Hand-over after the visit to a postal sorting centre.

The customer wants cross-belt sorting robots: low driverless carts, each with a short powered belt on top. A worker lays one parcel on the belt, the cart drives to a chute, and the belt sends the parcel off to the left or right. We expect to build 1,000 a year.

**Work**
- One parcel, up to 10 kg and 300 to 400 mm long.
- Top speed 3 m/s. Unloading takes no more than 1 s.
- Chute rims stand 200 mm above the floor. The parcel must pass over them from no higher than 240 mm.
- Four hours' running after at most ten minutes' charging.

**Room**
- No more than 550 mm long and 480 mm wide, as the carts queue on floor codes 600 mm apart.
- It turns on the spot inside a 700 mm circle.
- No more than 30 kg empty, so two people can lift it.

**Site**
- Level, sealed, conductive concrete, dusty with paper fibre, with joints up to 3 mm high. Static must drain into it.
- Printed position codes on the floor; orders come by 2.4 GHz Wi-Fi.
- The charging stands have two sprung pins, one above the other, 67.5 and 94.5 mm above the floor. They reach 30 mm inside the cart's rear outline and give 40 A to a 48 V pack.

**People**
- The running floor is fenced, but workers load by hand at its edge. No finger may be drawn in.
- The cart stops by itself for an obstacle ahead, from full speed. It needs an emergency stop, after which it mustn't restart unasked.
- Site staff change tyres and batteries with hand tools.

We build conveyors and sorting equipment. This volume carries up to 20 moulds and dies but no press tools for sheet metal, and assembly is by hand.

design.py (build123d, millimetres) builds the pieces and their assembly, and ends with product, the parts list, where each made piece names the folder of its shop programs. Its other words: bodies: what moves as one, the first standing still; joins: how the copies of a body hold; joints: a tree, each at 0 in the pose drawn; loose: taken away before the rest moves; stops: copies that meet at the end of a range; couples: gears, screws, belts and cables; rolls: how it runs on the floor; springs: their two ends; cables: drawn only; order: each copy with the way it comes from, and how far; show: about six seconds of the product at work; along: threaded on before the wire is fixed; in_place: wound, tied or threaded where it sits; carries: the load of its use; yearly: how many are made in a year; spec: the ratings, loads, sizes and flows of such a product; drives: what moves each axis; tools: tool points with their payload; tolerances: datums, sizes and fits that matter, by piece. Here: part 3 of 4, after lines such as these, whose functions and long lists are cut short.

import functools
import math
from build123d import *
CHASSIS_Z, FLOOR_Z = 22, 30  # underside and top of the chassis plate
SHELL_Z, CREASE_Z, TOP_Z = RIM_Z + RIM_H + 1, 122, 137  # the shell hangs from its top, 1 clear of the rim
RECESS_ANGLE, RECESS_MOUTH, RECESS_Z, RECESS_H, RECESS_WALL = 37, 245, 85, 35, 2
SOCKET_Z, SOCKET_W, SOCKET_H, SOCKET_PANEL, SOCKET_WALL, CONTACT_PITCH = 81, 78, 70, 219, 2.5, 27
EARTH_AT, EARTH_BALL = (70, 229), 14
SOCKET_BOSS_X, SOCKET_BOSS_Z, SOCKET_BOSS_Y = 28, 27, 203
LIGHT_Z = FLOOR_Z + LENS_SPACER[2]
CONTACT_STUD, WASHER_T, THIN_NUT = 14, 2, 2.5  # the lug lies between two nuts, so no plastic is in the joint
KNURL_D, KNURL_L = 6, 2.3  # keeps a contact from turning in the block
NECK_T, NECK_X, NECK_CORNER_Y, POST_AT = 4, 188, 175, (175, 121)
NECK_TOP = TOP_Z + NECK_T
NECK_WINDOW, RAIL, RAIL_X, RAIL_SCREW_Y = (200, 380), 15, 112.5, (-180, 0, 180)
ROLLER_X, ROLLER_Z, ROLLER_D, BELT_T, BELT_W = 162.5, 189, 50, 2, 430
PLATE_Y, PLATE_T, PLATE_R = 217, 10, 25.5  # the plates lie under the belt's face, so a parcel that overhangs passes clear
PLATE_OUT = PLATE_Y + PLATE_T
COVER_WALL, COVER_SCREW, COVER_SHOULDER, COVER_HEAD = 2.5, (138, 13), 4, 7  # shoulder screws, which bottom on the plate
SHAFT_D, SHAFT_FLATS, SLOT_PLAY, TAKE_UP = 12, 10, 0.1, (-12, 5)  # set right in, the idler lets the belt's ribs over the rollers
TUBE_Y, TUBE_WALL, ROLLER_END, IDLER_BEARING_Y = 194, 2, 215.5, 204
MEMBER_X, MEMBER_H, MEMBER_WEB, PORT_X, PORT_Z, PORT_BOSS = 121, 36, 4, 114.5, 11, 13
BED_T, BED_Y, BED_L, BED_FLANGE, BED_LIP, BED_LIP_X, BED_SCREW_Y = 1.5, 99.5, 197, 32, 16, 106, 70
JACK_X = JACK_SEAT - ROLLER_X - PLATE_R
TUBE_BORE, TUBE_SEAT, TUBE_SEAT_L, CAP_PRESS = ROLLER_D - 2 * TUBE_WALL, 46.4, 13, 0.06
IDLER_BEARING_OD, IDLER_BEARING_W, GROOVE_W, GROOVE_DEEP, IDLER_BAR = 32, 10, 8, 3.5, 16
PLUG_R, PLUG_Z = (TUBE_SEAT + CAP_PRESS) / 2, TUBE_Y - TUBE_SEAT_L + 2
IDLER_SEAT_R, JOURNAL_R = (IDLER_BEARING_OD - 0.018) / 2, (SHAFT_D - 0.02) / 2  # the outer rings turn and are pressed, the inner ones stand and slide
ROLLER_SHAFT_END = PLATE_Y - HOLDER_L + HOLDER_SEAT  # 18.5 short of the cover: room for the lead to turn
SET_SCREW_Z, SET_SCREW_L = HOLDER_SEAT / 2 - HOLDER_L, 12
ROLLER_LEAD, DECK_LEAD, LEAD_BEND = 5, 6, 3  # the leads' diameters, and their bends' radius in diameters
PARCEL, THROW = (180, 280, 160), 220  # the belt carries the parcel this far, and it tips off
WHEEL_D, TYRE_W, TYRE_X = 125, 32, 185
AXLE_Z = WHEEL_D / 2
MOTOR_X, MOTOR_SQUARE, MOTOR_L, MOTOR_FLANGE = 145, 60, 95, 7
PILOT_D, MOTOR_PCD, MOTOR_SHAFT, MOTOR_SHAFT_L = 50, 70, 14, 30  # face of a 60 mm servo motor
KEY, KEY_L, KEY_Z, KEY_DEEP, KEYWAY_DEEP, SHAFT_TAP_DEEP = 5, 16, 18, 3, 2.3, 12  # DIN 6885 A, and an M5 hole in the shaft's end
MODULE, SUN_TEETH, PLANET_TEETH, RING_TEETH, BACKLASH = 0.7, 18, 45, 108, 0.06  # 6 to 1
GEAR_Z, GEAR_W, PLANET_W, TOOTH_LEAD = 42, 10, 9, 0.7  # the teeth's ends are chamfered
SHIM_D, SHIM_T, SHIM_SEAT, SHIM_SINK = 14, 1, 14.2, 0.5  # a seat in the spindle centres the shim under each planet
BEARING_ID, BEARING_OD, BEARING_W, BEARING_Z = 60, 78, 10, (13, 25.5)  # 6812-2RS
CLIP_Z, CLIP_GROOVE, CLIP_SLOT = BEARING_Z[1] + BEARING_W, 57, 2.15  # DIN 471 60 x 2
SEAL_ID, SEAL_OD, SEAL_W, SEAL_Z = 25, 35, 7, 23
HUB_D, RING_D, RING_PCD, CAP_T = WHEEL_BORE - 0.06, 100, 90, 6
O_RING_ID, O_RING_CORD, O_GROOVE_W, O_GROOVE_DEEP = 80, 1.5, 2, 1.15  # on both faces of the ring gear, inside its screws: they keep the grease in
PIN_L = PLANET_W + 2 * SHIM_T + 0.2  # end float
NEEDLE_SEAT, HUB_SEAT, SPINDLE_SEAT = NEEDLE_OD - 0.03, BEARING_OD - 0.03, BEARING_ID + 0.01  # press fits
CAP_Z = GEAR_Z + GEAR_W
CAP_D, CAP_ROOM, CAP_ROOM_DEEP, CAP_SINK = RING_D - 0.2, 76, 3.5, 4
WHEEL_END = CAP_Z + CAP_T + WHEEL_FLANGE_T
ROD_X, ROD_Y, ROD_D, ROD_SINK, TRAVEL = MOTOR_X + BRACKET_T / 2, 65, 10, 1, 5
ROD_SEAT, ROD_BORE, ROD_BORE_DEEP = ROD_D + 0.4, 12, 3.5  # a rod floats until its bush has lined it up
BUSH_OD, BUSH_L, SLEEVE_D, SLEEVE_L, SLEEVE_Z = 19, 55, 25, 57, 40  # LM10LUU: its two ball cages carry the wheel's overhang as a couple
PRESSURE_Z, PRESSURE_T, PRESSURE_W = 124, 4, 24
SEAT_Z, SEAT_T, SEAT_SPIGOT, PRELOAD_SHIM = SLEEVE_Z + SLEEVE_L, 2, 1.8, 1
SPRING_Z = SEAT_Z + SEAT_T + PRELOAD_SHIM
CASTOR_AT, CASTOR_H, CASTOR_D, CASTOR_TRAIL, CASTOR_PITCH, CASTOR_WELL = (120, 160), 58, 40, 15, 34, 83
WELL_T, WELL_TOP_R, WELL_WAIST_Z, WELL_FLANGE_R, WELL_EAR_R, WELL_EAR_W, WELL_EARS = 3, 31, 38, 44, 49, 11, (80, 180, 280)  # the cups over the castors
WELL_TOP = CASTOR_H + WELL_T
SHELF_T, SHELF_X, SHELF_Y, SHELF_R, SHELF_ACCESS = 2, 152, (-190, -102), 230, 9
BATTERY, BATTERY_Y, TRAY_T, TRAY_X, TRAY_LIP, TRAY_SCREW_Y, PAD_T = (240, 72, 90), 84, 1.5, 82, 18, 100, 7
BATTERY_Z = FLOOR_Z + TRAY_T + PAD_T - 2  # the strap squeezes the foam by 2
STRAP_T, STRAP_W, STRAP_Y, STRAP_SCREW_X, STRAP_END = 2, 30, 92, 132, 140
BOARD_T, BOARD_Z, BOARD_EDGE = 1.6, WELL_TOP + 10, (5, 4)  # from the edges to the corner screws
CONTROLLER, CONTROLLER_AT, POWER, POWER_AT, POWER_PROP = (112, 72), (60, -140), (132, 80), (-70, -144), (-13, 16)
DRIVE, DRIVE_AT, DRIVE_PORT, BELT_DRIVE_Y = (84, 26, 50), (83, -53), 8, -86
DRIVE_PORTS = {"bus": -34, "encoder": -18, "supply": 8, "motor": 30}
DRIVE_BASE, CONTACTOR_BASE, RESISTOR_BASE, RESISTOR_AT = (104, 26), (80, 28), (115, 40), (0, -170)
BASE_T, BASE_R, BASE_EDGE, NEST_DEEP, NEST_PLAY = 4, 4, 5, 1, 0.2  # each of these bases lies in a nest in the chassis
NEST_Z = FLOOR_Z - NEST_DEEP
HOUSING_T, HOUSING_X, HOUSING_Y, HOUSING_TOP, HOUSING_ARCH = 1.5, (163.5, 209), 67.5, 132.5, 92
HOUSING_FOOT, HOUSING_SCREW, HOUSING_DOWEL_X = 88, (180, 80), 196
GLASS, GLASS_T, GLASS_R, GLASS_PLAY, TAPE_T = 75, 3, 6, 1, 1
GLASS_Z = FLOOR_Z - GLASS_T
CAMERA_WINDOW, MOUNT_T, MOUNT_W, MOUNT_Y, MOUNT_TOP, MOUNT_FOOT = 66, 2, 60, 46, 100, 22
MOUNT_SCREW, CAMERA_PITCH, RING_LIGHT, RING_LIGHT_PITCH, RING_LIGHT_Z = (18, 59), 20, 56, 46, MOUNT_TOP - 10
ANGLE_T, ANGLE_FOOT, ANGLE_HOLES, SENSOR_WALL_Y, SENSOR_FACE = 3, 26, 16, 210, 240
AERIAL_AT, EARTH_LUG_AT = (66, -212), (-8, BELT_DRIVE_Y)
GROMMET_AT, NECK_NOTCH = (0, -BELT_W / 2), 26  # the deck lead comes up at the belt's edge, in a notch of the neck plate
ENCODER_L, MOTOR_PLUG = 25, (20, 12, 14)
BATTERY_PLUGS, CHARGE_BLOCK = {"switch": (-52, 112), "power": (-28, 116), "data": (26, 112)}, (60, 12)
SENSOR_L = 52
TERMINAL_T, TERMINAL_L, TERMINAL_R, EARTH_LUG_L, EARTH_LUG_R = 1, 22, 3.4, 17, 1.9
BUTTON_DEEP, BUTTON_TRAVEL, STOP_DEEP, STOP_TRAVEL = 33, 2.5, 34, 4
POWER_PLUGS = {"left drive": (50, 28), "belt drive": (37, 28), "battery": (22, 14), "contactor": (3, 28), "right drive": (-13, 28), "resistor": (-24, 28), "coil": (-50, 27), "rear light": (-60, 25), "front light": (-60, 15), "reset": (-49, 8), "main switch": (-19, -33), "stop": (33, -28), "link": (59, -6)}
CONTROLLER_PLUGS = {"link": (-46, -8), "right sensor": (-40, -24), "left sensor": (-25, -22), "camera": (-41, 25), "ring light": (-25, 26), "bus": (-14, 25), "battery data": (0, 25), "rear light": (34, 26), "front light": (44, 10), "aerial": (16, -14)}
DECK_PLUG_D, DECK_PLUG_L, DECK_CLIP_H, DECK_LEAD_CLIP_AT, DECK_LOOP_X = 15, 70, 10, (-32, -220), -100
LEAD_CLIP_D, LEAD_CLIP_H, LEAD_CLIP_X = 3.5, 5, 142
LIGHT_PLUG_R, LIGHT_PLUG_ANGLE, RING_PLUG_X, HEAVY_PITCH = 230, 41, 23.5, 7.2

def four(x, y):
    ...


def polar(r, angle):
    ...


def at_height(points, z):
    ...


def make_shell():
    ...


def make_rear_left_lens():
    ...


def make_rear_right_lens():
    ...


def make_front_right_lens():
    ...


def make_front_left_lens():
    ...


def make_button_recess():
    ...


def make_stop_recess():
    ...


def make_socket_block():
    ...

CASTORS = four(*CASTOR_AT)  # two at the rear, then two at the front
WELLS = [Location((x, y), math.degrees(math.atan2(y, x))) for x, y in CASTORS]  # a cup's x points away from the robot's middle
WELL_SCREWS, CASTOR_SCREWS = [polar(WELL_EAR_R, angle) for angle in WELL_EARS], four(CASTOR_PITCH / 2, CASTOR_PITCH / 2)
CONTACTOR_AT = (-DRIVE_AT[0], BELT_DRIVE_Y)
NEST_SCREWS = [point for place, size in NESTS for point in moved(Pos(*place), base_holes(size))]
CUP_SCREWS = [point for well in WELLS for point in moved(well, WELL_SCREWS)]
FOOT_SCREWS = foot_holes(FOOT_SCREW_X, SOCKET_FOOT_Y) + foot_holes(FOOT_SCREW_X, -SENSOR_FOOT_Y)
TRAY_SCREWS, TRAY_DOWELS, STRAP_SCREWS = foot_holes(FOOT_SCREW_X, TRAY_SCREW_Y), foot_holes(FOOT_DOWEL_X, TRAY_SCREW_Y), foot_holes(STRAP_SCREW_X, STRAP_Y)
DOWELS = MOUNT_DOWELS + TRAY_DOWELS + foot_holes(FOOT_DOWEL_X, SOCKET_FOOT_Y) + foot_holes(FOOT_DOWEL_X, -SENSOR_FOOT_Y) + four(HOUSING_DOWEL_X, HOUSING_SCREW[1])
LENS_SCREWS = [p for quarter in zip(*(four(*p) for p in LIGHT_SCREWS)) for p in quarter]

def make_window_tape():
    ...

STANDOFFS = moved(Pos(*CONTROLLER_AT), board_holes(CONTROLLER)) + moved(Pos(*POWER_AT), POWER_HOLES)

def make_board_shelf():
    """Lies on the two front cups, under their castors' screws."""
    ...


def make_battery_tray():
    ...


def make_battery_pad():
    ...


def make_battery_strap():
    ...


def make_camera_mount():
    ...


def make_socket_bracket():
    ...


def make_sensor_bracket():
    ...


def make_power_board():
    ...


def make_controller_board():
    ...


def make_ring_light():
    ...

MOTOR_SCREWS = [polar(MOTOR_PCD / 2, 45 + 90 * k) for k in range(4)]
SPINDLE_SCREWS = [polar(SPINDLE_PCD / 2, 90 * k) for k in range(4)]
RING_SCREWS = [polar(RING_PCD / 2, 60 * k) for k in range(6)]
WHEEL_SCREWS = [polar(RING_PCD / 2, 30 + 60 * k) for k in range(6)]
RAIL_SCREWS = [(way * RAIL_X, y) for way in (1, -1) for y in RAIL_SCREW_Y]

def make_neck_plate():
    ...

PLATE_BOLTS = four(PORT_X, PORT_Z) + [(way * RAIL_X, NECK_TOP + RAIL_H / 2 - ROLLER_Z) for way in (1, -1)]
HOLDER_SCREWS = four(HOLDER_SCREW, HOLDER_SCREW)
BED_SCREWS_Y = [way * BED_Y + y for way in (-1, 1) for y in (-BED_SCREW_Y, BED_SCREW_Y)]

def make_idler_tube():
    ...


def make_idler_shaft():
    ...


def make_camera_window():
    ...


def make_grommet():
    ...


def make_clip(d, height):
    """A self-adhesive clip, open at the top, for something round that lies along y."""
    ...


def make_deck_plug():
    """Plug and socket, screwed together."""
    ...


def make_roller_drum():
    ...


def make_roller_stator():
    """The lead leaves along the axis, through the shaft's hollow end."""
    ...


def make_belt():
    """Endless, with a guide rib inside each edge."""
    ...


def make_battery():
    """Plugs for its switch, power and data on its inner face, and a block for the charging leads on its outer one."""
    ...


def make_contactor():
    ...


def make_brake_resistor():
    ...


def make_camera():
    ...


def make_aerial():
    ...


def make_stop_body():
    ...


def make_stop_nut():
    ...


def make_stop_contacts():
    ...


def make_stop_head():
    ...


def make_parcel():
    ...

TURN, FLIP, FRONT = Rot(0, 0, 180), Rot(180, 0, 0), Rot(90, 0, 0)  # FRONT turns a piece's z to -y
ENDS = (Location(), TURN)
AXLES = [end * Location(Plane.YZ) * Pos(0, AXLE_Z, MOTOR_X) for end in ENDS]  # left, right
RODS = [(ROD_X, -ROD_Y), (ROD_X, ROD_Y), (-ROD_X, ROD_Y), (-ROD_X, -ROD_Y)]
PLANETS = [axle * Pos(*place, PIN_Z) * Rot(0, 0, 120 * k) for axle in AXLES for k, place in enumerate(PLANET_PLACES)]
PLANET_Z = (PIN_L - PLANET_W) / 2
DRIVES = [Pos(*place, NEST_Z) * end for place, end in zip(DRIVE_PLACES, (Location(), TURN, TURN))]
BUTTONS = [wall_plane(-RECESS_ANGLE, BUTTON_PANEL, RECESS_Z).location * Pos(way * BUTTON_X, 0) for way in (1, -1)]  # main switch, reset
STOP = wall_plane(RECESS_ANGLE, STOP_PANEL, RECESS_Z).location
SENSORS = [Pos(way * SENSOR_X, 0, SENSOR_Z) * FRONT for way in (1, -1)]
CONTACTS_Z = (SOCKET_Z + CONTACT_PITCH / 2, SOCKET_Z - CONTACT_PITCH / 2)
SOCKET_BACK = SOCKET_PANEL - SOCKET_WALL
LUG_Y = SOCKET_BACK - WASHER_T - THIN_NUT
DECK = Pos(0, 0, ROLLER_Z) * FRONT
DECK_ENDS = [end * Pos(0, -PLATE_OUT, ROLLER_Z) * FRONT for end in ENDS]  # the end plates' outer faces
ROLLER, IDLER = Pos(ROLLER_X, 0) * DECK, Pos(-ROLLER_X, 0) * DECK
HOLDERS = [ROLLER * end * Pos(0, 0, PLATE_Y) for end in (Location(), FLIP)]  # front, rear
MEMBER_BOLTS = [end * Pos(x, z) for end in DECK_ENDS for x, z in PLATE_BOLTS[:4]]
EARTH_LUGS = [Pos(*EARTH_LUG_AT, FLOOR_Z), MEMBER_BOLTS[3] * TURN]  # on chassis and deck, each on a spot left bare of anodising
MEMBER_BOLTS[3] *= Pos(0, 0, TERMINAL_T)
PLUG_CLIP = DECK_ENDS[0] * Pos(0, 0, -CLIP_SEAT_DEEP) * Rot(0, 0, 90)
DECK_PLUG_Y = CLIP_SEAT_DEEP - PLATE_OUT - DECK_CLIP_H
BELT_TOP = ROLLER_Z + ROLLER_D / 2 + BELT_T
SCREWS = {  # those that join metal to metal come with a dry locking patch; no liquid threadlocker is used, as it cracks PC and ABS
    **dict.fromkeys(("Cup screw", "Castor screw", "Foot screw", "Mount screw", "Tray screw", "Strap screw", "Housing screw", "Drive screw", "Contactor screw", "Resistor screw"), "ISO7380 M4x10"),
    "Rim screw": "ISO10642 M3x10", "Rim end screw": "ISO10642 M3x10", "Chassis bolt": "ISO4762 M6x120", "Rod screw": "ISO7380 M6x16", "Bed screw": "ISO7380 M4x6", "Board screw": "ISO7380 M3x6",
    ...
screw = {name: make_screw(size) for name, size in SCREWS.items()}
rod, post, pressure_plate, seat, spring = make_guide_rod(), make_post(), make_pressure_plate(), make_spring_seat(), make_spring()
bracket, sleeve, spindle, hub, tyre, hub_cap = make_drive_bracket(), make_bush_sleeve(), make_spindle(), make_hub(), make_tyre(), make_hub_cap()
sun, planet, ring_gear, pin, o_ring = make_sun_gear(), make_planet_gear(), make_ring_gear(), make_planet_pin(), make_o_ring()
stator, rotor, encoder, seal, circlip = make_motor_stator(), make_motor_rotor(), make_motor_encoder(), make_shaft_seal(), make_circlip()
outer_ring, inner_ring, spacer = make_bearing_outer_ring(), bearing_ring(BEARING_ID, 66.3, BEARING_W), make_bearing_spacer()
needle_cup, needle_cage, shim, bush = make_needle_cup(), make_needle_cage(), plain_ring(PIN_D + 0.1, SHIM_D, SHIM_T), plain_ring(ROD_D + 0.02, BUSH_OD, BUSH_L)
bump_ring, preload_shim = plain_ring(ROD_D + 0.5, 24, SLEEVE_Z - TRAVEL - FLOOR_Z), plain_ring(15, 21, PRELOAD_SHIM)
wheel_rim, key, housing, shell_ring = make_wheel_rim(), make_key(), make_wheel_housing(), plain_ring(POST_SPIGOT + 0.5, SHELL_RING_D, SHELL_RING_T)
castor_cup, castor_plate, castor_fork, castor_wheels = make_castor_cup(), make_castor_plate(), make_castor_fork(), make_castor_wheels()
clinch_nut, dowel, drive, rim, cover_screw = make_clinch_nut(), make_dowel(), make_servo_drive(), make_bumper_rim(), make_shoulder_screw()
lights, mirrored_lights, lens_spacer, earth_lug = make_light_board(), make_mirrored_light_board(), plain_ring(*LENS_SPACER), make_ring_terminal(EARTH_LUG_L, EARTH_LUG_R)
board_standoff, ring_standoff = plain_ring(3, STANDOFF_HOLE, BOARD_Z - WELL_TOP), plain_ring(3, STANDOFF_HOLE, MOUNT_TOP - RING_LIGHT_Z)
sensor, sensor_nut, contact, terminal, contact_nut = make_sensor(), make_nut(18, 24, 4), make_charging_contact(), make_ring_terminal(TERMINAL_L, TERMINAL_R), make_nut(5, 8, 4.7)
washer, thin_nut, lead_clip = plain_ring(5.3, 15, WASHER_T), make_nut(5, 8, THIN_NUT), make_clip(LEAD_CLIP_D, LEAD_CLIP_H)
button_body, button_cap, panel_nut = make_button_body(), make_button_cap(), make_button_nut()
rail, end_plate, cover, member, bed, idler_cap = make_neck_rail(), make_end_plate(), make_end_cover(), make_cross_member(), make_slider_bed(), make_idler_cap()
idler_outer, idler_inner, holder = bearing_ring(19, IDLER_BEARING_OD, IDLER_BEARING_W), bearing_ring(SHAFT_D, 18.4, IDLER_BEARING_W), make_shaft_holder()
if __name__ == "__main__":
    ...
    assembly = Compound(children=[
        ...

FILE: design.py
        *[Pos(x, y) * rod for x, y in RODS],  # Guide rod

        *[Pos(x, y) * post for x, y in four(*POST_AT)],  # Post
        *[Pos(x, y, CHASSIS_Z + ROD_BORE_DEEP) * FLIP * screw["Chassis bolt"] for x, y in four(*POST_AT)],  # Chassis bolt
        *[Pos(x, y, FLOOR_Z) * bump_ring for x, y in RODS],  # Bump ring
        *[Pos(x, y, SEAT_Z) * seat for x, y in RODS],  # Spring seat
        *[Pos(x, y, SEAT_Z + SEAT_T) * preload_shim for x, y in RODS],  # Preload shim
        *[Pos(x, y, SPRING_Z) * spring for x, y in RODS],  # Spring
        *[end * pressure_plate for end in ENDS],  # Pressure plate
        *[Pos(x, y, PRESSURE_Z + PRESSURE_T) * shell_ring for x, y in four(*POST_AT)],  # Shell ring
        *[Pos(x, y, PRESSURE_Z + PRESSURE_T) * screw["Rod screw"] for x, y in RODS],  # Rod screw
        *[Pos(x, y, CHASSIS_Z + ROD_BORE_DEEP) * FLIP * screw["Rod screw"] for x, y in RODS],  # Rod screw
        *[axle * bracket for axle in AXLES],  # Drive bracket
        *[Pos(x, y, SLEEVE_Z) * sleeve for x, y in RODS],  # Bush sleeve
        *[Pos(x, y, SLEEVE_Z) * bush for x, y in RODS],  # Linear bush
        *[axle * stator for axle in AXLES],  # Motor stator
        *[axle * encoder for axle in AXLES],  # Motor encoder
        *[axle * rotor for axle in AXLES],  # Motor rotor
        *[axle * Pos(x, y, -MOTOR_FLANGE) * FLIP * screw["Motor screw"] for axle in AXLES for x, y in MOTOR_SCREWS],  # Motor screw
        *[axle * sun for axle in AXLES],  # Sun gear
        *[axle * Pos(MOTOR_SHAFT / 2 - KEY_DEEP, 0, KEY_Z) * Rot(0, 90, 0) * key for axle in AXLES],  # Sun key
        *[axle * Pos(0, 0, CAP_Z) * screw["Sun screw"] for axle in AXLES],  # Sun screw
        *[axle * spindle for axle in AXLES],  # Spindle
        *[axle * Pos(x, y) * FLIP * screw["Spindle screw"] for axle in AXLES for x, y in SPINDLE_SCREWS],  # Spindle screw
        *[axle * Pos(0, 0, SEAL_Z) * seal for axle in AXLES],  # Shaft seal
        *[axle * Pos(0, 0, z) * inner_ring for axle in AXLES for z in BEARING_Z],  # Hub bearing inner ring
        *[axle * Pos(0, 0, z) * outer_ring for axle in AXLES for z in BEARING_Z],  # Hub bearing outer ring
        *[axle * Pos(0, 0, BEARING_Z[0] + BEARING_W) * spacer for axle in AXLES],  # Bearing spacer
        *[axle * Pos(0, 0, CLIP_Z) * circlip for axle in AXLES],  # Circlip
        *[place * pin for place in PLANETS],  # Planet pin
        *[place * Pos(0, 0, PLANET_Z) * planet for place in PLANETS],  # Planet gear
        *[place * Pos(0, 0, PIN_L / 2) * needle_cup for place in PLANETS],  # Needle cup
        *[place * Pos(0, 0, PIN_L / 2) * needle_cage for place in PLANETS],  # Needle cage
        *[place * Pos(0, 0, z) * shim for z in (0, PIN_L - SHIM_T) for place in PLANETS],  # Thrust shim
        *[axle * hub for axle in AXLES],  # Hub
        *[axle * Pos(0, 0, GEAR_Z) * ring_gear for axle in AXLES],  # Ring gear
        *[axle * Pos(0, 0, z - O_GROOVE_DEEP / 2) * o_ring for z in (GEAR_Z, CAP_Z) for axle in AXLES],  # Hub O-ring
        *[axle * Pos(0, 0, CAP_Z) * hub_cap for axle in AXLES],  # Hub cap
        *[axle * Pos(x, y, CAP_Z + CAP_T - CAP_SINK) * screw["Hub screw"] for axle in AXLES for x, y in RING_SCREWS],  # Hub screw
        *[axle * wheel_rim for axle in AXLES],  # Wheel rim
        *[axle * tyre for axle in AXLES],  # Tyre
        *[axle * Pos(x, y, WHEEL_END) * screw["Wheel screw"] for axle in AXLES for x, y in WHEEL_SCREWS],  # Wheel screw
        *[end * Location(Plane.YZ) * housing for end in ENDS],  # Wheel housing
        *[Pos(x, y, FLOOR_Z + HOUSING_T) * screw["Housing screw"] for x, y in four(*HOUSING_SCREW)],  # Housing screw
        *[well * castor_cup for well in WELLS],  # Castor cup
        *[Pos(x, y, FLOOR_Z + WELL_T) * screw["Cup screw"] for x, y in CUP_SCREWS],  # Cup screw
        *[well * castor_plate for well in WELLS],  # Castor plate
        *[Pos(x, y) * castor_fork for x, y in CASTORS],  # Castor fork
        *[Location((x, y + CASTOR_TRAIL, CASTOR_D / 2), (0, 90, 0)) * castor_wheels for x, y in CASTORS],  # Castor wheels
        *[well * Pos(x, y, WELL_TOP + t) * screw["Castor screw"] for well, t in zip(WELLS, (0, 0, SHELF_T, SHELF_T)) for x, y in CASTOR_SCREWS],  # Castor screw
        *[Pos(x, y, FLOOR_Z + ANGLE_T) * screw["Foot screw"] for x, y in FOOT_SCREWS],  # Foot screw
        *[Pos(x, y, FLOOR_Z + MOUNT_T) * screw["Mount screw"] for x, y in four(*MOUNT_SCREW)],  # Mount screw
        Location() * make_battery_tray(),  # Battery tray-1
        *[Pos(x, y, FLOOR_Z + TRAY_T) * screw["Tray screw"] for x, y in TRAY_SCREWS],  # Tray screw
        Pos(0, 0, FLOOR_Z + TRAY_T) * make_battery_pad(),  # Battery pad-1
        Pos(0, BATTERY_Y, BATTERY_Z) * make_battery(),  # Battery-1
        Pos(0, STRAP_Y) * make_battery_strap(),  # Battery strap-1
        *[Pos(x, y, FLOOR_Z + STRAP_T) * screw["Strap screw"] for x, y in STRAP_SCREWS],  # Strap screw
        Pos(0, 0, WELL_TOP) * make_board_shelf(),  # Board shelf-1
        *[Pos(x, y, WELL_TOP) * board_standoff for x, y in STANDOFFS],  # Board standoff
        Pos(*CONTROLLER_AT, BOARD_Z) * make_controller_board(),  # Controller board-1
        Pos(*POWER_AT, BOARD_Z) * make_power_board(),  # Power board-1
        *[Pos(x, y, BOARD_Z + BOARD_T) * screw["Board screw"] for x, y in STANDOFFS],  # Board screw
        *[place * drive for place in DRIVES],  # Servo drive
        *[Pos(x, y, NEST_Z + BASE_T) * screw["Drive screw"] for x, y in NEST_SCREWS[:6]],  # Drive screw
        Pos(*CONTACTOR_AT, NEST_Z) * make_contactor(),  # Contactor-1
        *[Pos(x, y, NEST_Z + BASE_T) * screw["Contactor screw"] for x, y in NEST_SCREWS[6:8]],  # Contactor screw
        Pos(*RESISTOR_AT, NEST_Z) * make_brake_resistor(),  # Brake resistor-1
        *[Pos(x, y, NEST_Z + BASE_T) * screw["Resistor screw"] for x, y in NEST_SCREWS[8:]],  # Resistor screw
        *[place * earth_lug for place in EARTH_LUGS],  # Earth lug
        EARTH_LUGS[0] * Pos(0, 0, TERMINAL_T) * screw["Earth screw"],  # Earth screw-1
        Pos(0, 0, GLASS_Z - TAPE_T) * make_window_tape(),  # Window tape-1
        Pos(0, 0, GLASS_Z) * make_camera_window(),  # Camera window-1
        Pos(*AERIAL_AT, FLOOR_Z) * make_aerial(),  # Aerial-1
        *[Pos(x, y, CHASSIS_Z) * dowel for x, y in DOWELS],  # Dowel
        Location() * make_camera_mount(),  # Camera mount-1
        Pos(0, 0, MOUNT_TOP) * make_camera(),  # Camera-1
        *[Pos(x, y, MOUNT_TOP - MOUNT_T) * FLIP * screw["Camera screw"] for x, y in four(CAMERA_PITCH / 2, CAMERA_PITCH / 2)],  # Camera screw
        *[Pos(x, y, MOUNT_TOP) * FLIP * ring_standoff for x, y in four(RING_LIGHT_PITCH / 2, RING_LIGHT_PITCH / 2)],  # Ring light standoff
        Pos(0, 0, RING_LIGHT_Z) * FLIP * make_ring_light(),  # Ring light-1
        *[Pos(x, y, RING_LIGHT_Z - BOARD_T) * FLIP * screw["Board screw"] for x, y in four(RING_LIGHT_PITCH / 2, RING_LIGHT_PITCH / 2)],  # Board screw
        TURN * make_socket_bracket(),  # Socket bracket-1
        TURN * make_socket_block(),  # Socket block-1
        *[Pos(x, SOCKET_BOSS_Y - ANGLE_T, SOCKET_Z + z) * FRONT * screw["Socket screw"] for x, z in four(SOCKET_BOSS_X, SOCKET_BOSS_Z)],  # Socket screw
        *[Pos(0, SOCKET_PANEL, z) * TURN * FRONT * contact for z in CONTACTS_Z],  # Charging contact
        *[Pos(0, SOCKET_BACK, z) * FRONT * washer for z in CONTACTS_Z],  # Contact washer
        *[Pos(0, SOCKET_BACK - WASHER_T, z) * FRONT * thin_nut for z in CONTACTS_Z],  # Thin nut
        *[Pos(0, LUG_Y, z) * FRONT * terminal for z in CONTACTS_Z],  # Ring terminal
        *[Pos(0, LUG_Y - TERMINAL_T, z) * FRONT * contact_nut for z in CONTACTS_Z],  # Contact nut
        Location() * make_sensor_bracket(),  # Sensor bracket-1
        *[place * Pos(0, 0, SENSOR_FACE) * sensor for place in SENSORS],  # Obstacle sensor
        *[place * Pos(0, 0, z) * sensor_nut for z in (SENSOR_WALL_Y, SENSOR_WALL_Y - ANGLE_T - 4) for place in SENSORS],  # Sensor nut
        Location() * make_rear_left_lens(),  # Rear left lens-1
        Location() * make_rear_right_lens(),  # Rear right lens-1
        TURN * make_front_right_lens(),  # Front right lens-1
        TURN * make_front_left_lens(),  # Front left lens-1
        *[Pos(x, y, FLOOR_Z) * lens_spacer for x, y in LENS_SCREWS],  # Lens spacer
        *[end * Pos(0, 0, LIGHT_Z) * lights for end in ENDS],  # Light board
        *[end * Pos(0, 0, LIGHT_Z) * mirrored_lights for end in ENDS],  # Mirrored light board
        *[Pos(x, y, LIGHT_Z + BOARD_T) * screw["Light screw"] for x, y in LENS_SCREWS],  # Light screw
        Location() * make_shell(),  # Shell-1
        Pos(*GROMMET_AT, TOP_Z) * make_grommet(),  # Grommet-1
        PLUG_CLIP * make_clip(DECK_PLUG_D, DECK_CLIP_H),  # Plug clip-1
        PLUG_CLIP * Pos(0, 0, DECK_CLIP_H) * FRONT * make_deck_plug(),  # Deck plug-1
        Location((*DECK_LEAD_CLIP_AT, NECK_TOP), 90) * make_clip(DECK_LEAD, DECK_CLIP_H),  # Deck lead clip-1
        *[Pos(way * LEAD_CLIP_X, 0, PRESSURE_Z) * FLIP * lead_clip for way in (1, -1)],  # Lead clip
        Rot(0, 0, -RECESS_ANGLE) * make_button_recess(),  # Button recess-1
        BUTTONS[0] * button_body,  # Main switch body-1
        BUTTONS[0] * button_cap,  # Main switch button-1
        BUTTONS[0] * panel_nut,  # Main switch nut-1
        BUTTONS[1] * button_body,  # Reset switch body-1
        BUTTONS[1] * button_cap,  # Reset switch button-1
        BUTTONS[1] * panel_nut,  # Reset switch nut-1
        Rot(0, 0, RECESS_ANGLE) * make_stop_recess(),  # Stop recess-1
        STOP * make_stop_body(),  # Stop button body-1
        STOP * make_stop_head(),  # Stop button head-1
        STOP * make_stop_nut(),  # Stop button nut-1
        STOP * make_stop_contacts(),  # Stop button contacts-1
        Pos(0, 0, TOP_Z) * make_neck_plate(),  # Neck plate-1
        *[Pos(way * RAIL_X, 0, NECK_TOP) * rail for way in (1, -1)],  # Neck rail
        *[Pos(x, y, TOP_Z) * FLIP * screw["Rail screw"] for x, y in RAIL_SCREWS],  # Rail screw
        *[Pos(x, y, NECK_TOP) * clinch_nut for x, y in four(*POST_AT)],  # Clinch nut
        *[Pos(0, y) * DECK * end_plate for y in (-PLATE_Y, PLATE_OUT)],  # End plate
        *[end * Pos(PORT_X, 0) * DECK * member for end in ENDS],  # Cross member
        *[place * screw["Member bolt"] for place in MEMBER_BOLTS],  # Member bolt
        *[end * Pos(x, z) * screw["Rail bolt"] for end in DECK_ENDS for x, z in PLATE_BOLTS[4:]],  # Rail bolt
        *[Pos(0, way * BED_Y, ROLLER_Z) * bed for way in (-1, 1)],  # Slider bed
        *[end * Location((MEMBER_X + BED_T, y, ROLLER_Z), (0, 90, 0)) * screw["Bed screw"] for end in ENDS for y in BED_SCREWS_Y],  # Bed screw
        ROLLER * make_roller_stator(),  # Motor roller stator-1
        ROLLER * make_roller_drum(),  # Motor roller drum-1
        *[place * holder for place in HOLDERS],  # Shaft holder
        *[place * Pos(x, y, PLATE_T) * screw["Holder screw"] for place in HOLDERS for x, y in HOLDER_SCREWS],  # Holder screw
        *[place * Pos(0, -SHAFT_FLATS / 2 - SET_SCREW_L, SET_SCREW_Z) * FRONT * screw["Roller set screw"] for place in HOLDERS],  # Roller set screw
        IDLER * make_idler_shaft(),  # Idler shaft-1
        IDLER * make_idler_tube(),  # Idler tube-1
        *[IDLER * end * idler_cap for end in (Location(), FLIP)],  # Idler cap
        *[IDLER * end * Pos(0, 0, IDLER_BEARING_Y) * idler_outer for end in (Location(), FLIP)],  # Idler bearing outer ring
        *[IDLER * end * Pos(0, 0, IDLER_BEARING_Y) * idler_inner for end in (Location(), FLIP)],  # Idler bearing inner ring
        *[Location((JACK_X, way * (PLATE_Y + PLATE_T / 2), ROLLER_Z), (0, -90, 0)) * screw["Jack screw"] for way in (-1, 1)],  # Jack screw
        DECK * make_belt(),  # Belt-1
        *[end * cover for end in DECK_ENDS],  # End cover
        *[end * Pos(x, z) * cover_screw for end in DECK_ENDS for x, z in four(*COVER_SCREW)],  # Cover screw
        Pos(0, 0, BELT_TOP) * make_parcel(),  # Parcel-1
    ])


# ================================================================ Product
def copies(name, *numbers):
    return [f"{name}-{n}" for n in numbers]


def share(name, count, side):
    """The copies on one side (0 left or rear, 1 right or front) of a piece that has count on each."""
    return copies(name, *range(side * count + 1, side * count + count + 1))


def made(name, material, finish, **more):
    return {name: {"folder": name.lower().replace(" ", "_"), "material": material, "finish": finish, **more}}


def bought(name, kind, material, finish, grams, **more):
    return {name: {"bought": kind, "material": material, "finish": finish, "grams": grams, **more}}


def thread(male, d, pitch, places, z0, z1):
    return [{"male": male, "d": d, "pitch": pitch, "from": [x, y, z0], "to": [x, y, z1]} for x, y in places]


def put(names, way=None, travel=40):
    return {"put": names, "from": list(way), "travel": travel} if way else {"put": names}


def group(name, steps, way, travel):
    return [{"group": name, "steps": steps}, put(["@" + name], way, travel)]


def run(d, finish, *corners, bend=3.5):
    """A cable along straight lines between the corners, which it rounds with a radius of bend diameters."""
    points = [Vector(c) for c in corners]
    ways = [(b - a).normalized() for a, b in zip(points, points[1:])]
    through = [(points[0], ways[0])]
    for corner, before, after in zip(points[1:], ways, ways[1:]):
        back = bend * d * math.tan(math.radians(before.get_angle(after)) / 2)
        through += [(corner - before * back, before), (corner + after * back, after)]
    through.append((points[-1], ways[-1]))
    apart = [a for a, b in zip(through, through[1:]) if (a[0] - b[0]).length > 2] + through[-1:]
    return {"d": d, "finish": finish, "through": [["frame", [round(v, 2) for v in p], [round(v, 3) for v in way]] for p, way in apart]}


def over(start, level, *rest):
    """Corners that rise from start to a level, run there through (x, y) points, and drop to the last point."""
    return [start, (*start[:2], level), *at_height(rest[:-1], level), (*rest[-1][:2], level), rest[-1]]


def power(plug, dx=0, dy=0):
    return POWER_AT[0] + POWER_PLUGS[plug][0] + dx, POWER_AT[1] + POWER_PLUGS[plug][1] + dy, BOARD_Z + BOARD_T


def controller(plug):
    return CONTROLLER_AT[0] + CONTROLLER_PLUGS[plug][0], CONTROLLER_AT[1] + CONTROLLER_PLUGS[plug][1], BOARD_Z + BOARD_T


def battery(plug, ahead=0):
    return BATTERY_PLUGS[plug][0], BATTERY_Y - BATTERY[1] / 2 - 6 - ahead, BATTERY_PLUGS[plug][1]


def barrel(lug, out=0):
    return tuple((EARTH_LUGS[lug] * Pos(EARTH_LUG_L + out, 0, EARTH_LUG_R)).position)


def port(drive, name, dy=0):
    return tuple((DRIVES[drive] * Pos(DRIVE_PORTS[name], dy - 2, DRIVE[2] + DRIVE_PORT)).position)


def drop(start, *rest):
    """Corners that run level from start through (x, y) points, and drop to the last point."""
    return over(start, start[2], *rest)[1:]


def behind(place, x, depth):
    return tuple((place * Pos(x, 0, -depth)).position)


def button_leads(way, finish):
    """One of the two leads from the tabs of each button to the power board, with a loop that lets the shell be lifted and unplugged."""
    x = 4 * way
    return [
        run(2.2, finish, behind(STOP, x, STOP_DEEP), *over(behind(STOP, x, STOP_DEEP + 13), 116 + 2 * way, (70, -138), power("stop", -1.5 * way))),
        run(2.2, finish, behind(BUTTONS[0], x, BUTTON_DEEP), *over(behind(BUTTONS[0], x, BUTTON_DEEP + 15), 106 + 2 * way, (-70 - 2 * way, -146), (-56 - 2 * way, -160), power("main switch", -2.5 * way))),
        run(1.6, finish, behind(BUTTONS[1], x, BUTTON_DEEP), *over(behind(BUTTONS[1], x, BUTTON_DEEP + 8), 97 + way, (-80, -150), (-80, -134), power("reset", -1.3 * way))),
    ]


def into_deck_plug(dz):
    """The last two corners of a lead that runs into the deck's half of the plug."""
    return [(DECK_PLUG_L / 2 + out, DECK_PLUG_Y, ROLLER_Z + dz) for out in (15, 0)]


def roller_lead():
    """Out of the shaft's end, round into the end plate's channel, and to the plug behind the front cover."""
    y = -ROLLER_SHAFT_END - LEAD_BEND * ROLLER_LEAD
    return run(ROLLER_LEAD, "black rubber", (ROLLER_X, -ROLLER_SHAFT_END, ROLLER_Z), (ROLLER_X, y, ROLLER_Z), (90, y, ROLLER_Z), *into_deck_plug(1.5), bend=LEAD_BEND)


def deck_lead():
    """From the plug in a loop behind the front cover, through its clip, down the bush and over the boards to the belt's drive."""
    (x, y), z = DECK_LEAD_CLIP_AT, NECK_TOP + DECK_CLIP_H
    loop = [(-DECK_PLUG_L / 2, DECK_PLUG_Y, ROLLER_Z), (DECK_LOOP_X, DECK_PLUG_Y, ROLLER_Z), *at_height([(DECK_LOOP_X, DECK_PLUG_Y), (x - 40, DECK_PLUG_Y), (x - 14, y), (x + 10, y), GROMMET_AT], z)]
    inside = at_height([GROMMET_AT, (0, -185)], z - 2 * LEAD_BEND * DECK_LEAD)
    return run(DECK_LEAD, "orange rubber", *loop, *inside, *drop((14, -150, 107), port(2, "motor")), bend=LEAD_BEND)


def motor_lead(side, plug, d, finish):
    """From the sprung motor to its drive, in a hump that gives slack for the wheel's travel."""
    x, y, z = port(side, plug)
    start = (x, -MOTOR_PLUG[0] / 2, AXLE_Z + (MOTOR_SQUARE + MOTOR_PLUG[1]) / 2)
    return {"d": d, "finish": finish, "through": [[f"{SIDES[side]} carriage", start, [0, -1, 0]], ["frame", [x, y + 17, z + 18], [0, -1, 0]], ["frame", [x, y, z], [0, 0, -1]]]}


def light_lead(way, rear):
    """From a light board inward, up between castor cup and post, and to the board on its own side."""
    plug, end = (controller if way > 0 else power)("rear light" if rear else "front light"), 1 if rear else -1
    low = [(way * x, end * y, LIGHT_Z + BOARD_T + 2) for x, y in (polar(LIGHT_PLUG_R, LIGHT_PLUG_ANGLE), polar(LIGHT_PLUG_R - 20, LIGHT_PLUG_ANGLE))]
    between = [(way * x, y) for x, y in ((130, 110), (130, 45), (LEAD_CLIP_X, 20), (LEAD_CLIP_X, -20), (130, -45), (130, -95))] if rear else []
    return run(2.5, "grey rubber", low[0], *over(low[1], PRESSURE_Z - LEAD_CLIP_H if rear else 100, *between, plug))


SIDES = ("left", "right")
ABOVE, BELOW, AHEAD, ASTERN = (0, 0, 1), (0, 0, -1), (0, -1, 0), (0, 1, 0)
BUTTON_OUT, STOP_OUT = ((*polar(1, way * RECESS_ANGLE - 90), 0) for way in (-1, 1))
MOTOR = "AC servo motor 48 V 200 W, 60 mm flange, 0.64 N m, 3000 rpm, 6 A, keyed shaft, with magnetic encoder"
MOTOR_ROLLER = "direct-drive servo motor roller 50 x 402, shaft 12 x 422 with flats, 48 V 200 W, 3 N m, 600 rpm, with encoder, axial lead through the shaft"
CASTOR = "twin-wheel swivel castor 40, polyurethane, plate 44 x 44, 58 high, 40 kg"
EARTHING = "spring-loaded ball transfer unit 14, M8 stud, conductive"
HUB_BEARING = "thin section bearing 60 x 78 x 10, radial, 11.4 kN, sealed (6812-2RS C3)"
NEEDLE_BEARING = "drawn cup needle bearing HK0808, 8 x 12 x 8"
MAIN_SWITCH = "panel push button 16 mm, latching, flush, two poles, 3 A, lit 12 V"
RESET_SWITCH = "panel push button 16 mm, momentary, flush, 3 A"
STOP_BUTTON = "emergency stop button 16 mm, 30 mm head, twist release, 2 NC"
SENSOR = "ultrasonic ranging sensor M18 with horn and two nuts, 40 kHz, range 5 m, trigger input, 5 V echo pulse output, 12 V 30 mA"
AL, SHEET_AL, STEEL, GEAR_STEEL = "aluminium 6061-T6", "aluminium 5052-H32", "mild steel S235", "case-hardening steel 16MnCr5"
ORANGE, GLOW, BLACK, BLACK_PAINT = "#f5780f plastic", "#c4ecff plastic", "#18181b plastic", "#18181b paint"
EARTH_GREEN, ORIGIN = "#9bc53d rubber", [(0, 0)]


def planet_on_pin(k, out, back):
    """The outer shim and the planet, its needles greased, go onto the pin in the open."""
    planet = [put([f"Planet gear-{k}"]), put([f"Needle cup-{k}", f"Needle cage-{k}"], out, 15)]
    return [put([f"Planet pin-{k}"]), put([f"Thrust shim-{k + len(PLANETS)}"], back, 25), *group(f"needles {k}", planet, back, 25)]


def drive_unit(side):
    """The steps that build one wheel on the bench. The shaft seal's lip and the O-rings are greased as they go in."""
    out, back = (1 - 2 * side, 0, 0), (2 * side - 1, 0, 0)
    one = lambda *names: [f"{name}-{side + 1}" for name in names]
    bearing = lambda k: [f"Hub bearing {ring} ring-{2 * side + k}" for ring in ("inner", "outer")]
    name = SIDES[side]
    return [
        put(one("Spindle")), put(one("Shaft seal"), back), put(bearing(1), out), put(one("Bearing spacer"), out), put(one("Hub"), out, 50), put(bearing(2), out), put(one("Circlip"), out),
        *group(f"{name} bracket", [put(one("Drive bracket")), put(share("Bush sleeve", 2, side), ABOVE, 70), put(share("Linear bush", 2, side), ABOVE, 70)], back, 30),
        put(share("Spindle screw", 4, side), back),
        *group(f"{name} motor", [put(one("Motor stator", "Motor encoder", "Motor rotor")), put(one("Sun key"), (0, out[0], 0), 15), put(one("Sun gear"), out), put(one("Sun screw"), out)], back, 70),
        put(share("Motor screw", 4, side), back, 110),
        put(share("Thrust shim", 3, side), out),  # into their seats
        *[step for k in range(3 * side + 1, 3 * side + 4) for step in group(f"planet {k}", planet_on_pin(k, out, back), out, 30)],  # one at a time: meshed with the sun, then pressed home
        put(share("Hub O-ring", 1, side), out), put(one("Ring gear"), out), put(share("Hub O-ring", 1, side + 2), out),
        # Fill for life, before the cap goes on: 15 g of lithium-complex EP gear grease, NLGI 1, on mineral oil; a third of the gear room
        put(one("Hub cap"), out), put(share("Hub screw", 6, side), out),
        *group(f"{name} tyre", [put(one("Wheel rim")), put(one("Tyre"), out)], out, 50),  # the tyre is moulded on the rim, and they come as one
        put(share("Wheel screw", 6, side), out),
    ]


def castor(k):
    return put([f"Castor {part}-{k}" for part in ("plate", "fork", "wheels")], BELOW, 60)


def wheel_bodies(side):
    one = lambda *names: [f"{name}-{side + 1}" for name in names]
    each = lambda count, *names: [copy for name in names for copy in share(name, count, side)]
    name = SIDES[side]
    return {
        f"{name} carriage": one("Drive bracket", "Motor stator", "Motor encoder", "Spindle", "Shaft seal", "Bearing spacer", "Circlip") + each(2, "Bush sleeve", "Linear bush", "Spring seat", "Preload shim", "Hub bearing inner ring")
        + each(3, "Planet pin", "Needle cage", "Thrust shim") + share("Thrust shim", 3, side + 2) + each(4, "Motor screw", "Spindle screw"),
        f"{name} wheel": one("Hub", "Wheel rim", "Tyre", "Ring gear", "Hub cap") + each(2, "Hub bearing outer ring") + each(6, "Hub screw", "Wheel screw") + copies("Hub O-ring", side + 1, side + 3),
        f"{name} rotor": one("Motor rotor", "Sun gear", "Sun key", "Sun screw"),
        **{f"planet {k}": [f"Planet gear-{k}", f"Needle cup-{k}"] for k in range(3 * side + 1, 3 * side + 4)},
    }

def hinge(name, on, at, axis=(1, 0, 0)):
    return {"name": name, "type": "hinge", "on": on, "moves": name, "at": list(at), "axis": list(axis)}


def wheel_joints(side):
    name, way = SIDES[side], 1 - 2 * side
    carriage = f"{name} carriage"
    return [
        {"name": f"{name} suspension", "type": "slide", "on": "frame", "moves": carriage, "at": [way * ROD_X, 0, SLEEVE_Z + SLEEVE_L / 2], "axis": [0, 0, 1], "range": [-TRAVEL, TRAVEL]},
        hinge(f"{name} wheel", carriage, (way * TYRE_X, 0, AXLE_Z)),
        hinge(f"{name} rotor", carriage, (way * MOTOR_X, 0, AXLE_Z)),
        *[hinge(f"planet {k + 1}", carriage, (PLANETS[k] * Pos(0, 0, PIN_L / 2)).position) for k in range(3 * side, 3 * side + 3)],
    ]


def button_joint(name, place, travel):
    return {"name": name, "type": "slide", "on": "frame", "moves": name, "at": list(place.position), "axis": list(-Plane(place).z_dir), "range": [0, travel]}


def wheel_turn(mm):
    return round(360 * mm / (math.pi * WHEEL_D))


def belt_turn(mm):
    return round(360 * mm / (math.pi * (ROLLER_D + 2 * BELT_T)))


product = {
    "name": "Cross-belt parcel sorting robot",
    "yearly": 1000,
    "pieces": {
        **made("Chassis", AL, "aluminium"),
        **made("Bumper rim", STEEL, "#5c5f68 paint"),
        **made("Shell", "ABS", ORANGE),
        **made("Rear left lens", "PC", GLOW),
        **made("Rear right lens", "PC", GLOW),
        **made("Front left lens", "PC", GLOW),
        **made("Front right lens", "PC", GLOW),
        **made("Button recess", "ABS", BLACK),
        **made("Stop recess", "ABS", BLACK),
        **made("Socket block", "PA6-GF30 V0", BLACK),
        **made("Charging contact", "brass C360", "silver", threads=thread(True, 5, 0.8, ORIGIN, -CONTACT_STUD, -KNURL_L - 1.2)),
        **made("Socket bracket", STEEL, "zinc steel"),
        **made("Sensor bracket", STEEL, "zinc steel"),
        **made("Post", AL, "aluminium"),
        **made("Guide rod", "hardened shaft steel", "ground steel"),
        **made("Pressure plate", STEEL, "zinc steel"),
        **made("Spring", "spring steel", "blackened steel"),
        **made("Spring seat", "acetal (POM)", "white plastic"),
        **made("Drive bracket", STEEL, "zinc steel"),
        **made("Bush sleeve", STEEL, "zinc steel"),
        **made("Spindle", "aluminium 7075-T6", "aluminium"),
        **made("Bearing spacer", AL, "aluminium"),
        **made("Planet pin", GEAR_STEEL, "ground steel"),
        **made("Planet gear", GEAR_STEEL, "steel"),
        **made("Sun gear", GEAR_STEEL, "steel"),
        **made("Ring gear", "alloy steel 42CrMo4", "steel"),
        **made("Hub", AL, "aluminium"),
        **made("Wheel rim", AL, "aluminium"),
        **made("Tyre", "TPU", "#2b2b2e rubber"),  # polyurethane, 93 Shore A
        **made("Hub cap", AL, BLACK_PAINT),
        **made("Wheel housing", SHEET_AL, "aluminium"),
        **made("Castor cup", "aluminium A380", "aluminium"),
        **made("Board shelf", SHEET_AL, "aluminium"),
        **made("Window tape", "foam", "grey foam"),  # acrylic foam, adhesive on both faces
        **made("Battery tray", SHEET_AL, "aluminium"),
        **made("Battery pad", "foam", "black foam"),  # soft EPDM sponge
        **made("Battery strap", STEEL, "zinc steel"),
        **made("Camera mount", SHEET_AL, BLACK_PAINT),
        **made("Power board", "FR4", "green plastic"),
        **made("Controller board", "FR4", "green plastic"),
        **made("Light board", "FR4", "white plastic"),
        **made("Mirrored light board", "FR4", "white plastic"),
        **made("Ring light", "FR4", "white plastic"),
        **made("Neck plate", SHEET_AL, BLACK_PAINT),
        **made("Neck rail", AL, BLACK_PAINT),
        **made("End plate", AL, "aluminium"),
        **made("Shaft holder", AL, "aluminium"),
        **made("End cover", "ABS", BLACK),
        **made("Cross member", "aluminium 6063-T6", "aluminium"),
        **made("Slider bed", "stainless steel 304", "stainless steel"),
        **made("Idler tube", AL, "aluminium"),
        **made("Idler cap", AL, "aluminium"),
        **made("Idler shaft", "steel C45", "zinc steel"),
        **{name: {"bought": size} for name, size in SCREWS.items()},
        **{name: {"bought": SCREWS[name], "finish": finish} for name, finish in (("Jack screw", "blackened steel"), ("Rim screw", "bright steel"))},
        "Clinch nut": {"bought": "CLINCH M6", "finish": "blackened steel"},
        "Board standoff": {"bought": "STANDOFF M3x10"},
        "Ring light standoff": {"bought": "STANDOFF M3x10"},
        "Dowel": {"bought": "ISO2338 3x12"},
        "Thin nut": {"bought": "ISO4035 M5"},
        "Contact nut": {"bought": "ISO4032 M5"},
        "Hub O-ring": {"bought": f"ORING {O_RING_ID}x{O_RING_CORD}", "material": "rubber NBR"},
        "Idler bearing outer ring": {"bought": "BEARING 6201"},
        "Idler bearing inner ring": {"bought": "BEARING 6201"},
        **bought("Hub bearing outer ring", HUB_BEARING, "bearing steel", "ground steel", 60),
        **bought("Hub bearing inner ring", HUB_BEARING, "bearing steel", "ground steel", 43),
        **bought("Needle cup", NEEDLE_BEARING, "case-hardened sheet steel", "bright steel", 1.5),
        **bought("Needle cage", NEEDLE_BEARING, "bearing steel", "bright steel", 1.2),
        **bought("Linear bush", "linear ball bush 10 x 19 x 55, long, 588 N", "bearing steel", "ground steel", 62),
        **bought("Sun key", "parallel key DIN6885 A 5 x 5 x 16, steel C45", "steel C45", "steel", 2.9),
        **bought("Lens spacer", "aluminium round spacer M3 x 15, plain, outside 6", "aluminium", "aluminium", 0.8),
        **bought("Cover screw", "low-head socket screw M3 x 6 with a shoulder of 4 x 2.5", "steel", "blackened steel", 1.1, threads=thread(True, 3, 0.5, ORIGIN, 0, -6)),
        **bought("Shell ring", "rubber washer 14.5 x 24 x 7, EPDM, 40 Shore A", "rubber", "black rubber", 2.4),
        **bought("Camera window", "toughened glass 75 x 75 x 3, anti-reflection coated", "glass", "clear", 42),
        **bought("Thrust shim", "shim ring 8 x 14 x 1, steel, DIN 988", "steel", "steel", 0.8),
        **bought("Preload shim", "shim ring 15 x 21 x 1, steel, DIN 988", "steel", "steel", 1.3),
        **bought("Contact washer", "heavy washer 5.3 x 15 x 2, DIN 7349", "steel", "zinc steel", 2.4),
        **bought("Circlip", "shaft circlip DIN 471 60 x 2, groove 57 x 2.15", "spring steel", "blackened spring steel", 13),
        **bought("Shaft seal", "rotary shaft seal 25 x 35 x 7, type A, nbr", "rubber", "black rubber", 7),
        **bought("Bump ring", "self-adhesive rubber washer 10.5 x 24 x 5, NBR", "rubber", "black rubber", 2),
        **bought("Grommet", "snap-in cable bush for a 20 mm hole, 3 mm panel", "PA6", "black plastic", 1),
        **bought("Deck plug", "inline circular connector pair 15 x 70, keyed, 3 power and 5 signal poles and earth, 125 V 12 A", "PA6", "black plastic", 30),
        **bought("Plug clip", "self-adhesive cable clip for 15 mm", "PA6", "light grey plastic", 1.2),
        **bought("Deck lead clip", "self-adhesive cable clip for 6 mm", "PA6", "light grey plastic", 0.6),
        **bought("Lead clip", "self-adhesive cable clip for 3.5 mm", "PA6", "light grey plastic", 0.4),
        **bought("Motor stator", MOTOR, "aluminium", "dark grey paint", 620),
        **bought("Motor encoder", MOTOR, "PA6", "black plastic", 90),
        **bought("Motor rotor", MOTOR, "steel", "steel", 290, threads=thread(False, 5, 0.8, ORIGIN, MOTOR_SHAFT_L, MOTOR_SHAFT_L - SHAFT_TAP_DEEP)),
        **bought("Motor roller stator", MOTOR_ROLLER, "steel", "steel", 1200),
        **bought("Motor roller drum", MOTOR_ROLLER, "steel", "zinc steel", 1200),
        **bought("Belt", "endless conveyor belt 430 x 807 x 2, antistatic PVC on polyester, two guide ribs 6 x 3", "rubber", "#222328 rubber", 850),
        **bought("Castor plate", CASTOR, "steel", "zinc steel", 90, threads=thread(False, 4, 0.7, CASTOR_SCREWS, CASTOR_H, CASTOR_H - 5)),
        **bought("Castor fork", CASTOR, "steel", "blackened steel", 80),
        **bought("Castor wheels", CASTOR, "polyurethane", "black rubber", 50),
        **bought("Earthing holder", EARTHING, "steel", "zinc steel", 35, threads=thread(True, 8, 1.25, ORIGIN, CHASSIS_Z, FLOOR_Z)),
        **bought("Earthing ball", EARTHING, "steel", "chrome", 11),
        **bought("Battery", "lithium-ion battery pack 48 V 8 Ah, 40 A charge, with BMS protection, fuse, thermistor, switch input and switched charging port", "aluminium", "#27508f paint", 3200),
        **bought("Servo drive", "servo drive 48 V, 8 A rated, 24 A peak, RS-485, with 12 V logic supply, quick-stop input and dynamic braking", "aluminium", BLACK_PAINT, 200),
        **bought("Contactor", "DC contactor 72 V 50 A, coil 12 V 2 W, with auxiliary contact", "PA6", "light grey plastic", 150),
        **bought("Brake resistor", "aluminium-housed braking resistor 10 ohm 60 W, with leads", "aluminium", "aluminium", 160),
        **bought("Camera", "floor code camera with lens, 5 V 1 W, serial output", "aluminium", BLACK_PAINT, 55, threads=thread(False, 3, 0.5, four(CAMERA_PITCH / 2, CAMERA_PITCH / 2), 0, 5)),
        **bought("Aerial", "Wi-Fi aerial 2.4 GHz, M6 stud", "ABS", "black plastic", 15, threads=thread(True, 6, 1, ORIGIN, 0, -7)),
        **bought("Obstacle sensor", SENSOR, "PBT", "black plastic", 30, threads=thread(True, 18, 1, ORIGIN, -12, -SENSOR_L)),
        **bought("Sensor nut", SENSOR, "PBT", "black plastic", 2, threads=thread(False, 18, 1, ORIGIN, 0, 4)),
        **bought("Ring terminal", "compression cable lug 6 mm2, M5", "copper", "tin", 2),
        **bought("Earth lug", "compression cable lug 1.5 mm2, M5", "copper", "tin", 1),
        **bought("Main switch body", MAIN_SWITCH, "stainless steel 304", "stainless steel", 14, threads=thread(True, 16, 1, ORIGIN, 0, -15)),
        **bought("Main switch button", MAIN_SWITCH, "PC", GLOW, 2),
        **bought("Main switch nut", MAIN_SWITCH, "brass", "nickel", 2.4, threads=thread(False, 16, 1, ORIGIN, -2, -5)),
        **bought("Reset switch body", RESET_SWITCH, "stainless steel 304", "blackened steel", 14, threads=thread(True, 16, 1, ORIGIN, 0, -15)),
        **bought("Reset switch button", RESET_SWITCH, "stainless steel 304", "stainless steel", 2),
        **bought("Reset switch nut", RESET_SWITCH, "brass", "nickel", 2.4, threads=thread(False, 16, 1, ORIGIN, -2, -5)),
        **bought("Stop button body", STOP_BUTTON, "PA6", "black plastic", 5, threads=thread(True, 16, 1, ORIGIN, -0.5, -9.5)),
        **bought("Stop button head", STOP_BUTTON, "PA6", "#d81e2c plastic", 6),
        **bought("Stop button nut", STOP_BUTTON, "PA6", "grey plastic", 1.5, threads=thread(False, 16, 1, ORIGIN, -5.9, -2)),
        **bought("Stop button contacts", STOP_BUTTON, "PA6", "grey plastic", 5),
        **bought("Parcel", "cardboard parcel 280 x 180 x 160", "card", "#b39642 card", 1000, prop=True),
    },
    "bodies": {
        "frame": ["Chassis-1"],
        **wheel_bodies(0),
        **wheel_bodies(1),
        "belt roller": ["Motor roller drum-1"],
        "idler": ["Idler tube-1", *copies("Idler cap", 1, 2), *copies("Idler bearing outer ring", 1, 2)],
        **{f"castor {k}": [f"Castor fork-{k}"] for k in range(1, 5)},
        **{f"castor wheel {k}": [f"Castor wheels-{k}"] for k in range(1, 5)},
        "earthing ball": ["Earthing ball-1"],
        "main switch": ["Main switch button-1"],
        "reset": ["Reset switch button-1"],
        "stop": ["Stop button head-1"],
        "parcel": ["Parcel-1"],
    },
    "joins": [
        *[[f"Bush sleeve-{k}", f"Drive bracket-{(k + 1) // 2}", "weld"] for k in range(1, 5)],  # MIG fillets on both faces
        *[[f"Linear bush-{k}", f"Bush sleeve-{k}", "glue"] for k in range(1, 5)],  # retaining compound
        *[[f"Spring seat-{k}", f"Bush sleeve-{k}", "press"] for k in range(1, 5)],  # the spring holds its flange square on the sleeve
        *[[f"Hub bearing inner ring-{k}", f"Spindle-{(k + 1) // 2}", "press"] for k in range(1, 5)],
        *[[f"Hub bearing outer ring-{k}", f"Hub-{(k + 1) // 2}", "press"] for k in range(1, 5)],
        *[[f"Planet pin-{k}", f"Spindle-{(k + 2) // 3}", "press"] for k in range(1, 7)],
        *[[f"Needle cup-{k}", f"Planet gear-{k}", "press"] for k in range(1, 7)],
        *[[f"Shaft seal-{k}", f"Spindle-{k}", "press"] for k in (1, 2)],
        *[[f"Circlip-{k}", f"Spindle-{k}", "snap"] for k in (1, 2)],  # opened with pliers, it springs into its groove
        *[[f"Tyre-{k}", f"Wheel rim-{k}", "overmould"] for k in (1, 2)],
        *[[f"Idler cap-{k}", "Idler tube-1", "press"] for k in (1, 2)],
        *[[f"Idler bearing outer ring-{k}", f"Idler cap-{k}", "press"] for k in (1, 2)],
        *[[f"Dowel-{k}", "Chassis-1", "press"] for k in range(1, len(DOWELS) + 1)],
        *[[f"Charging contact-{k}", "Socket block-1", "press"] for k in (1, 2)],  # by its knurl
        *[[f"Clinch nut-{k}", "Neck plate-1", "press"] for k in range(1, 5)],
        *[[f"Board standoff-{k}", "Board shelf-1", "press"] for k in range(1, len(STANDOFFS) + 1)],
        *[[f"Ring light standoff-{k}", "Camera mount-1", "press"] for k in range(1, 5)],
        ["Button recess-1", "Shell-1", "glue"],  # solvent cement, ABS to ABS
        ["Stop recess-1", "Shell-1", "glue"],
        ["Grommet-1", "Shell-1", "snap"],
        ["Deck plug-1", "Plug clip-1", "snap"],
        ["Plug clip-1", "End plate-1", "glue"],
        ["Deck lead clip-1", "Neck plate-1", "glue"],
        *[[f"Lead clip-{k}", f"Pressure plate-{k}", "glue"] for k in (1, 2)],
        ["Window tape-1", "Chassis-1", "glue"],
        ["Camera window-1", "Window tape-1", "glue"],
        ["Battery pad-1", "Battery tray-1", "glue"],  # self-adhesive
        *[[f"Bump ring-{k}", "Chassis-1", "glue"] for k in range(1, 5)],  # self-adhesive
    ],
    "tolerances": {  # these press fits are drawn at the middle of their bands
        "Hub": {"features": [{"at": [HUB_SEAT / 2, 0, z + BEARING_W / 2], "size": "JS7"} for z in BEARING_Z]},
        "Idler cap": {"features": [{"at": [IDLER_SEAT_R, 0, IDLER_BEARING_Y + IDLER_BEARING_W / 2], "size": "JS7"}, {"at": [PLUG_R, 0, (PLUG_Z + TUBE_Y) / 2], "size": "js7"}]},
        "Idler tube": {"features": [{"at": [TUBE_SEAT / 2, 0, way * (TUBE_Y - TUBE_SEAT_L / 2)], "size": "JS7"} for way in (1, -1)]},
    },
    "joints": [
        *wheel_joints(0),
        *wheel_joints(1),
        hinge("belt roller", "frame", (ROLLER_X, 0, ROLLER_Z), (0, 1, 0)),
        hinge("idler", "frame", (-ROLLER_X, 0, ROLLER_Z), (0, 1, 0)),  # the jack screws set it within its slots; it stands as set
        *[hinge(f"castor {k}", "frame", (x, y, 48), (0, 0, 1)) for k, (x, y) in enumerate(CASTORS, 1)],
        *[hinge(f"castor wheel {k}", f"castor {k}", (x, y + CASTOR_TRAIL, CASTOR_D / 2)) for k, (x, y) in enumerate(CASTORS, 1)],
        hinge("earthing ball", "frame", (*EARTH_AT, EARTH_BALL / 2)),  # it rolls any way, on a spring in its holder
        button_joint("main switch", BUTTONS[0], BUTTON_TRAVEL),
        button_joint("reset", BUTTONS[1], BUTTON_TRAVEL),
        button_joint("stop", STOP, STOP_TRAVEL),  # it latches, and is twisted to let go
        {"name": "parcel", "type": "slide", "on": "frame", "moves": "parcel", "at": [0, 0, BELT_TOP], "axis": [1, 0, 0], "range": [-THROW, THROW], "loose": True},
    ],
    "stops": [
        *[{"joint": f"{name} suspension", "at": -TRAVEL, "between": [f"Bush sleeve-{2 * k + 1}", f"Bump ring-{2 * k + 1}"]} for k, name in enumerate(SIDES)],
        *[{"joint": f"{name} suspension", "at": TRAVEL, "between": [f"Spring seat-{2 * k + 1}", f"Pressure plate-{k + 1}"]} for k, name in enumerate(SIDES)],
    ],
    "springs": [{"copy": f"Spring-{k + 1}", "from": [f"{SIDES[k // 2]} carriage", [x, y, SPRING_Z]], "to": ["frame", [x, y, PRESSURE_Z]]} for k, (x, y) in enumerate(RODS)],
    "couples": [
        *[{"follows": f"planet {k + 1}", "drive": f"{SIDES[k // 3]} wheel", "ratio": RING_TEETH / PLANET_TEETH, "between": [f"Planet gear-{k + 1}", f"Ring gear-{k // 3 + 1}"]} for k in range(6)],
        *[{"follows": f"{name} rotor", "drive": f"planet {3 * k + 1}", "ratio": -PLANET_TEETH / SUN_TEETH, "between": [f"Sun gear-{k + 1}", f"Planet gear-{3 * k + 1}"]} for k, name in enumerate(SIDES)],
        {"follows": "idler", "drive": "belt roller", "between": ["Idler tube-1", "Motor roller drum-1"], "belt": "Belt-1"},
    ],
    "drives": [
        # 0.64 N m rated and 1.9 peak, times 6, less the gearing's loss; 2750 degrees a second is 3 m/s
        *[{"joint": f"{name} wheel", "by": [f"Motor stator-{k}", f"Motor rotor-{k}"], "rated": 3.6, "peak": 10.8, "speed": wheel_turn(3000), "brake": False} for k, name in enumerate(SIDES, 1)],
        {"joint": "belt roller", "by": ["Motor roller stator-1", "Motor roller drum-1"], "rated": 3, "peak": 9, "speed": belt_turn(1500), "brake": False},
    ],
    "tools": [{"on": "Belt-1", "at": [0, 0, BELT_TOP], "payload_kg": 10}],
    "carries": [{"on": ["Belt-1"], "newtons": 100}],
    "rolls": {"along": [0, -1, 0], "wheels": [["left wheel", "Tyre-1"], ["right wheel", "Tyre-2"], *[[f"castor wheel {k}", f"Castor wheels-{k}"] for k in range(1, 5)], ["earthing ball", "Earthing ball-1"]]},
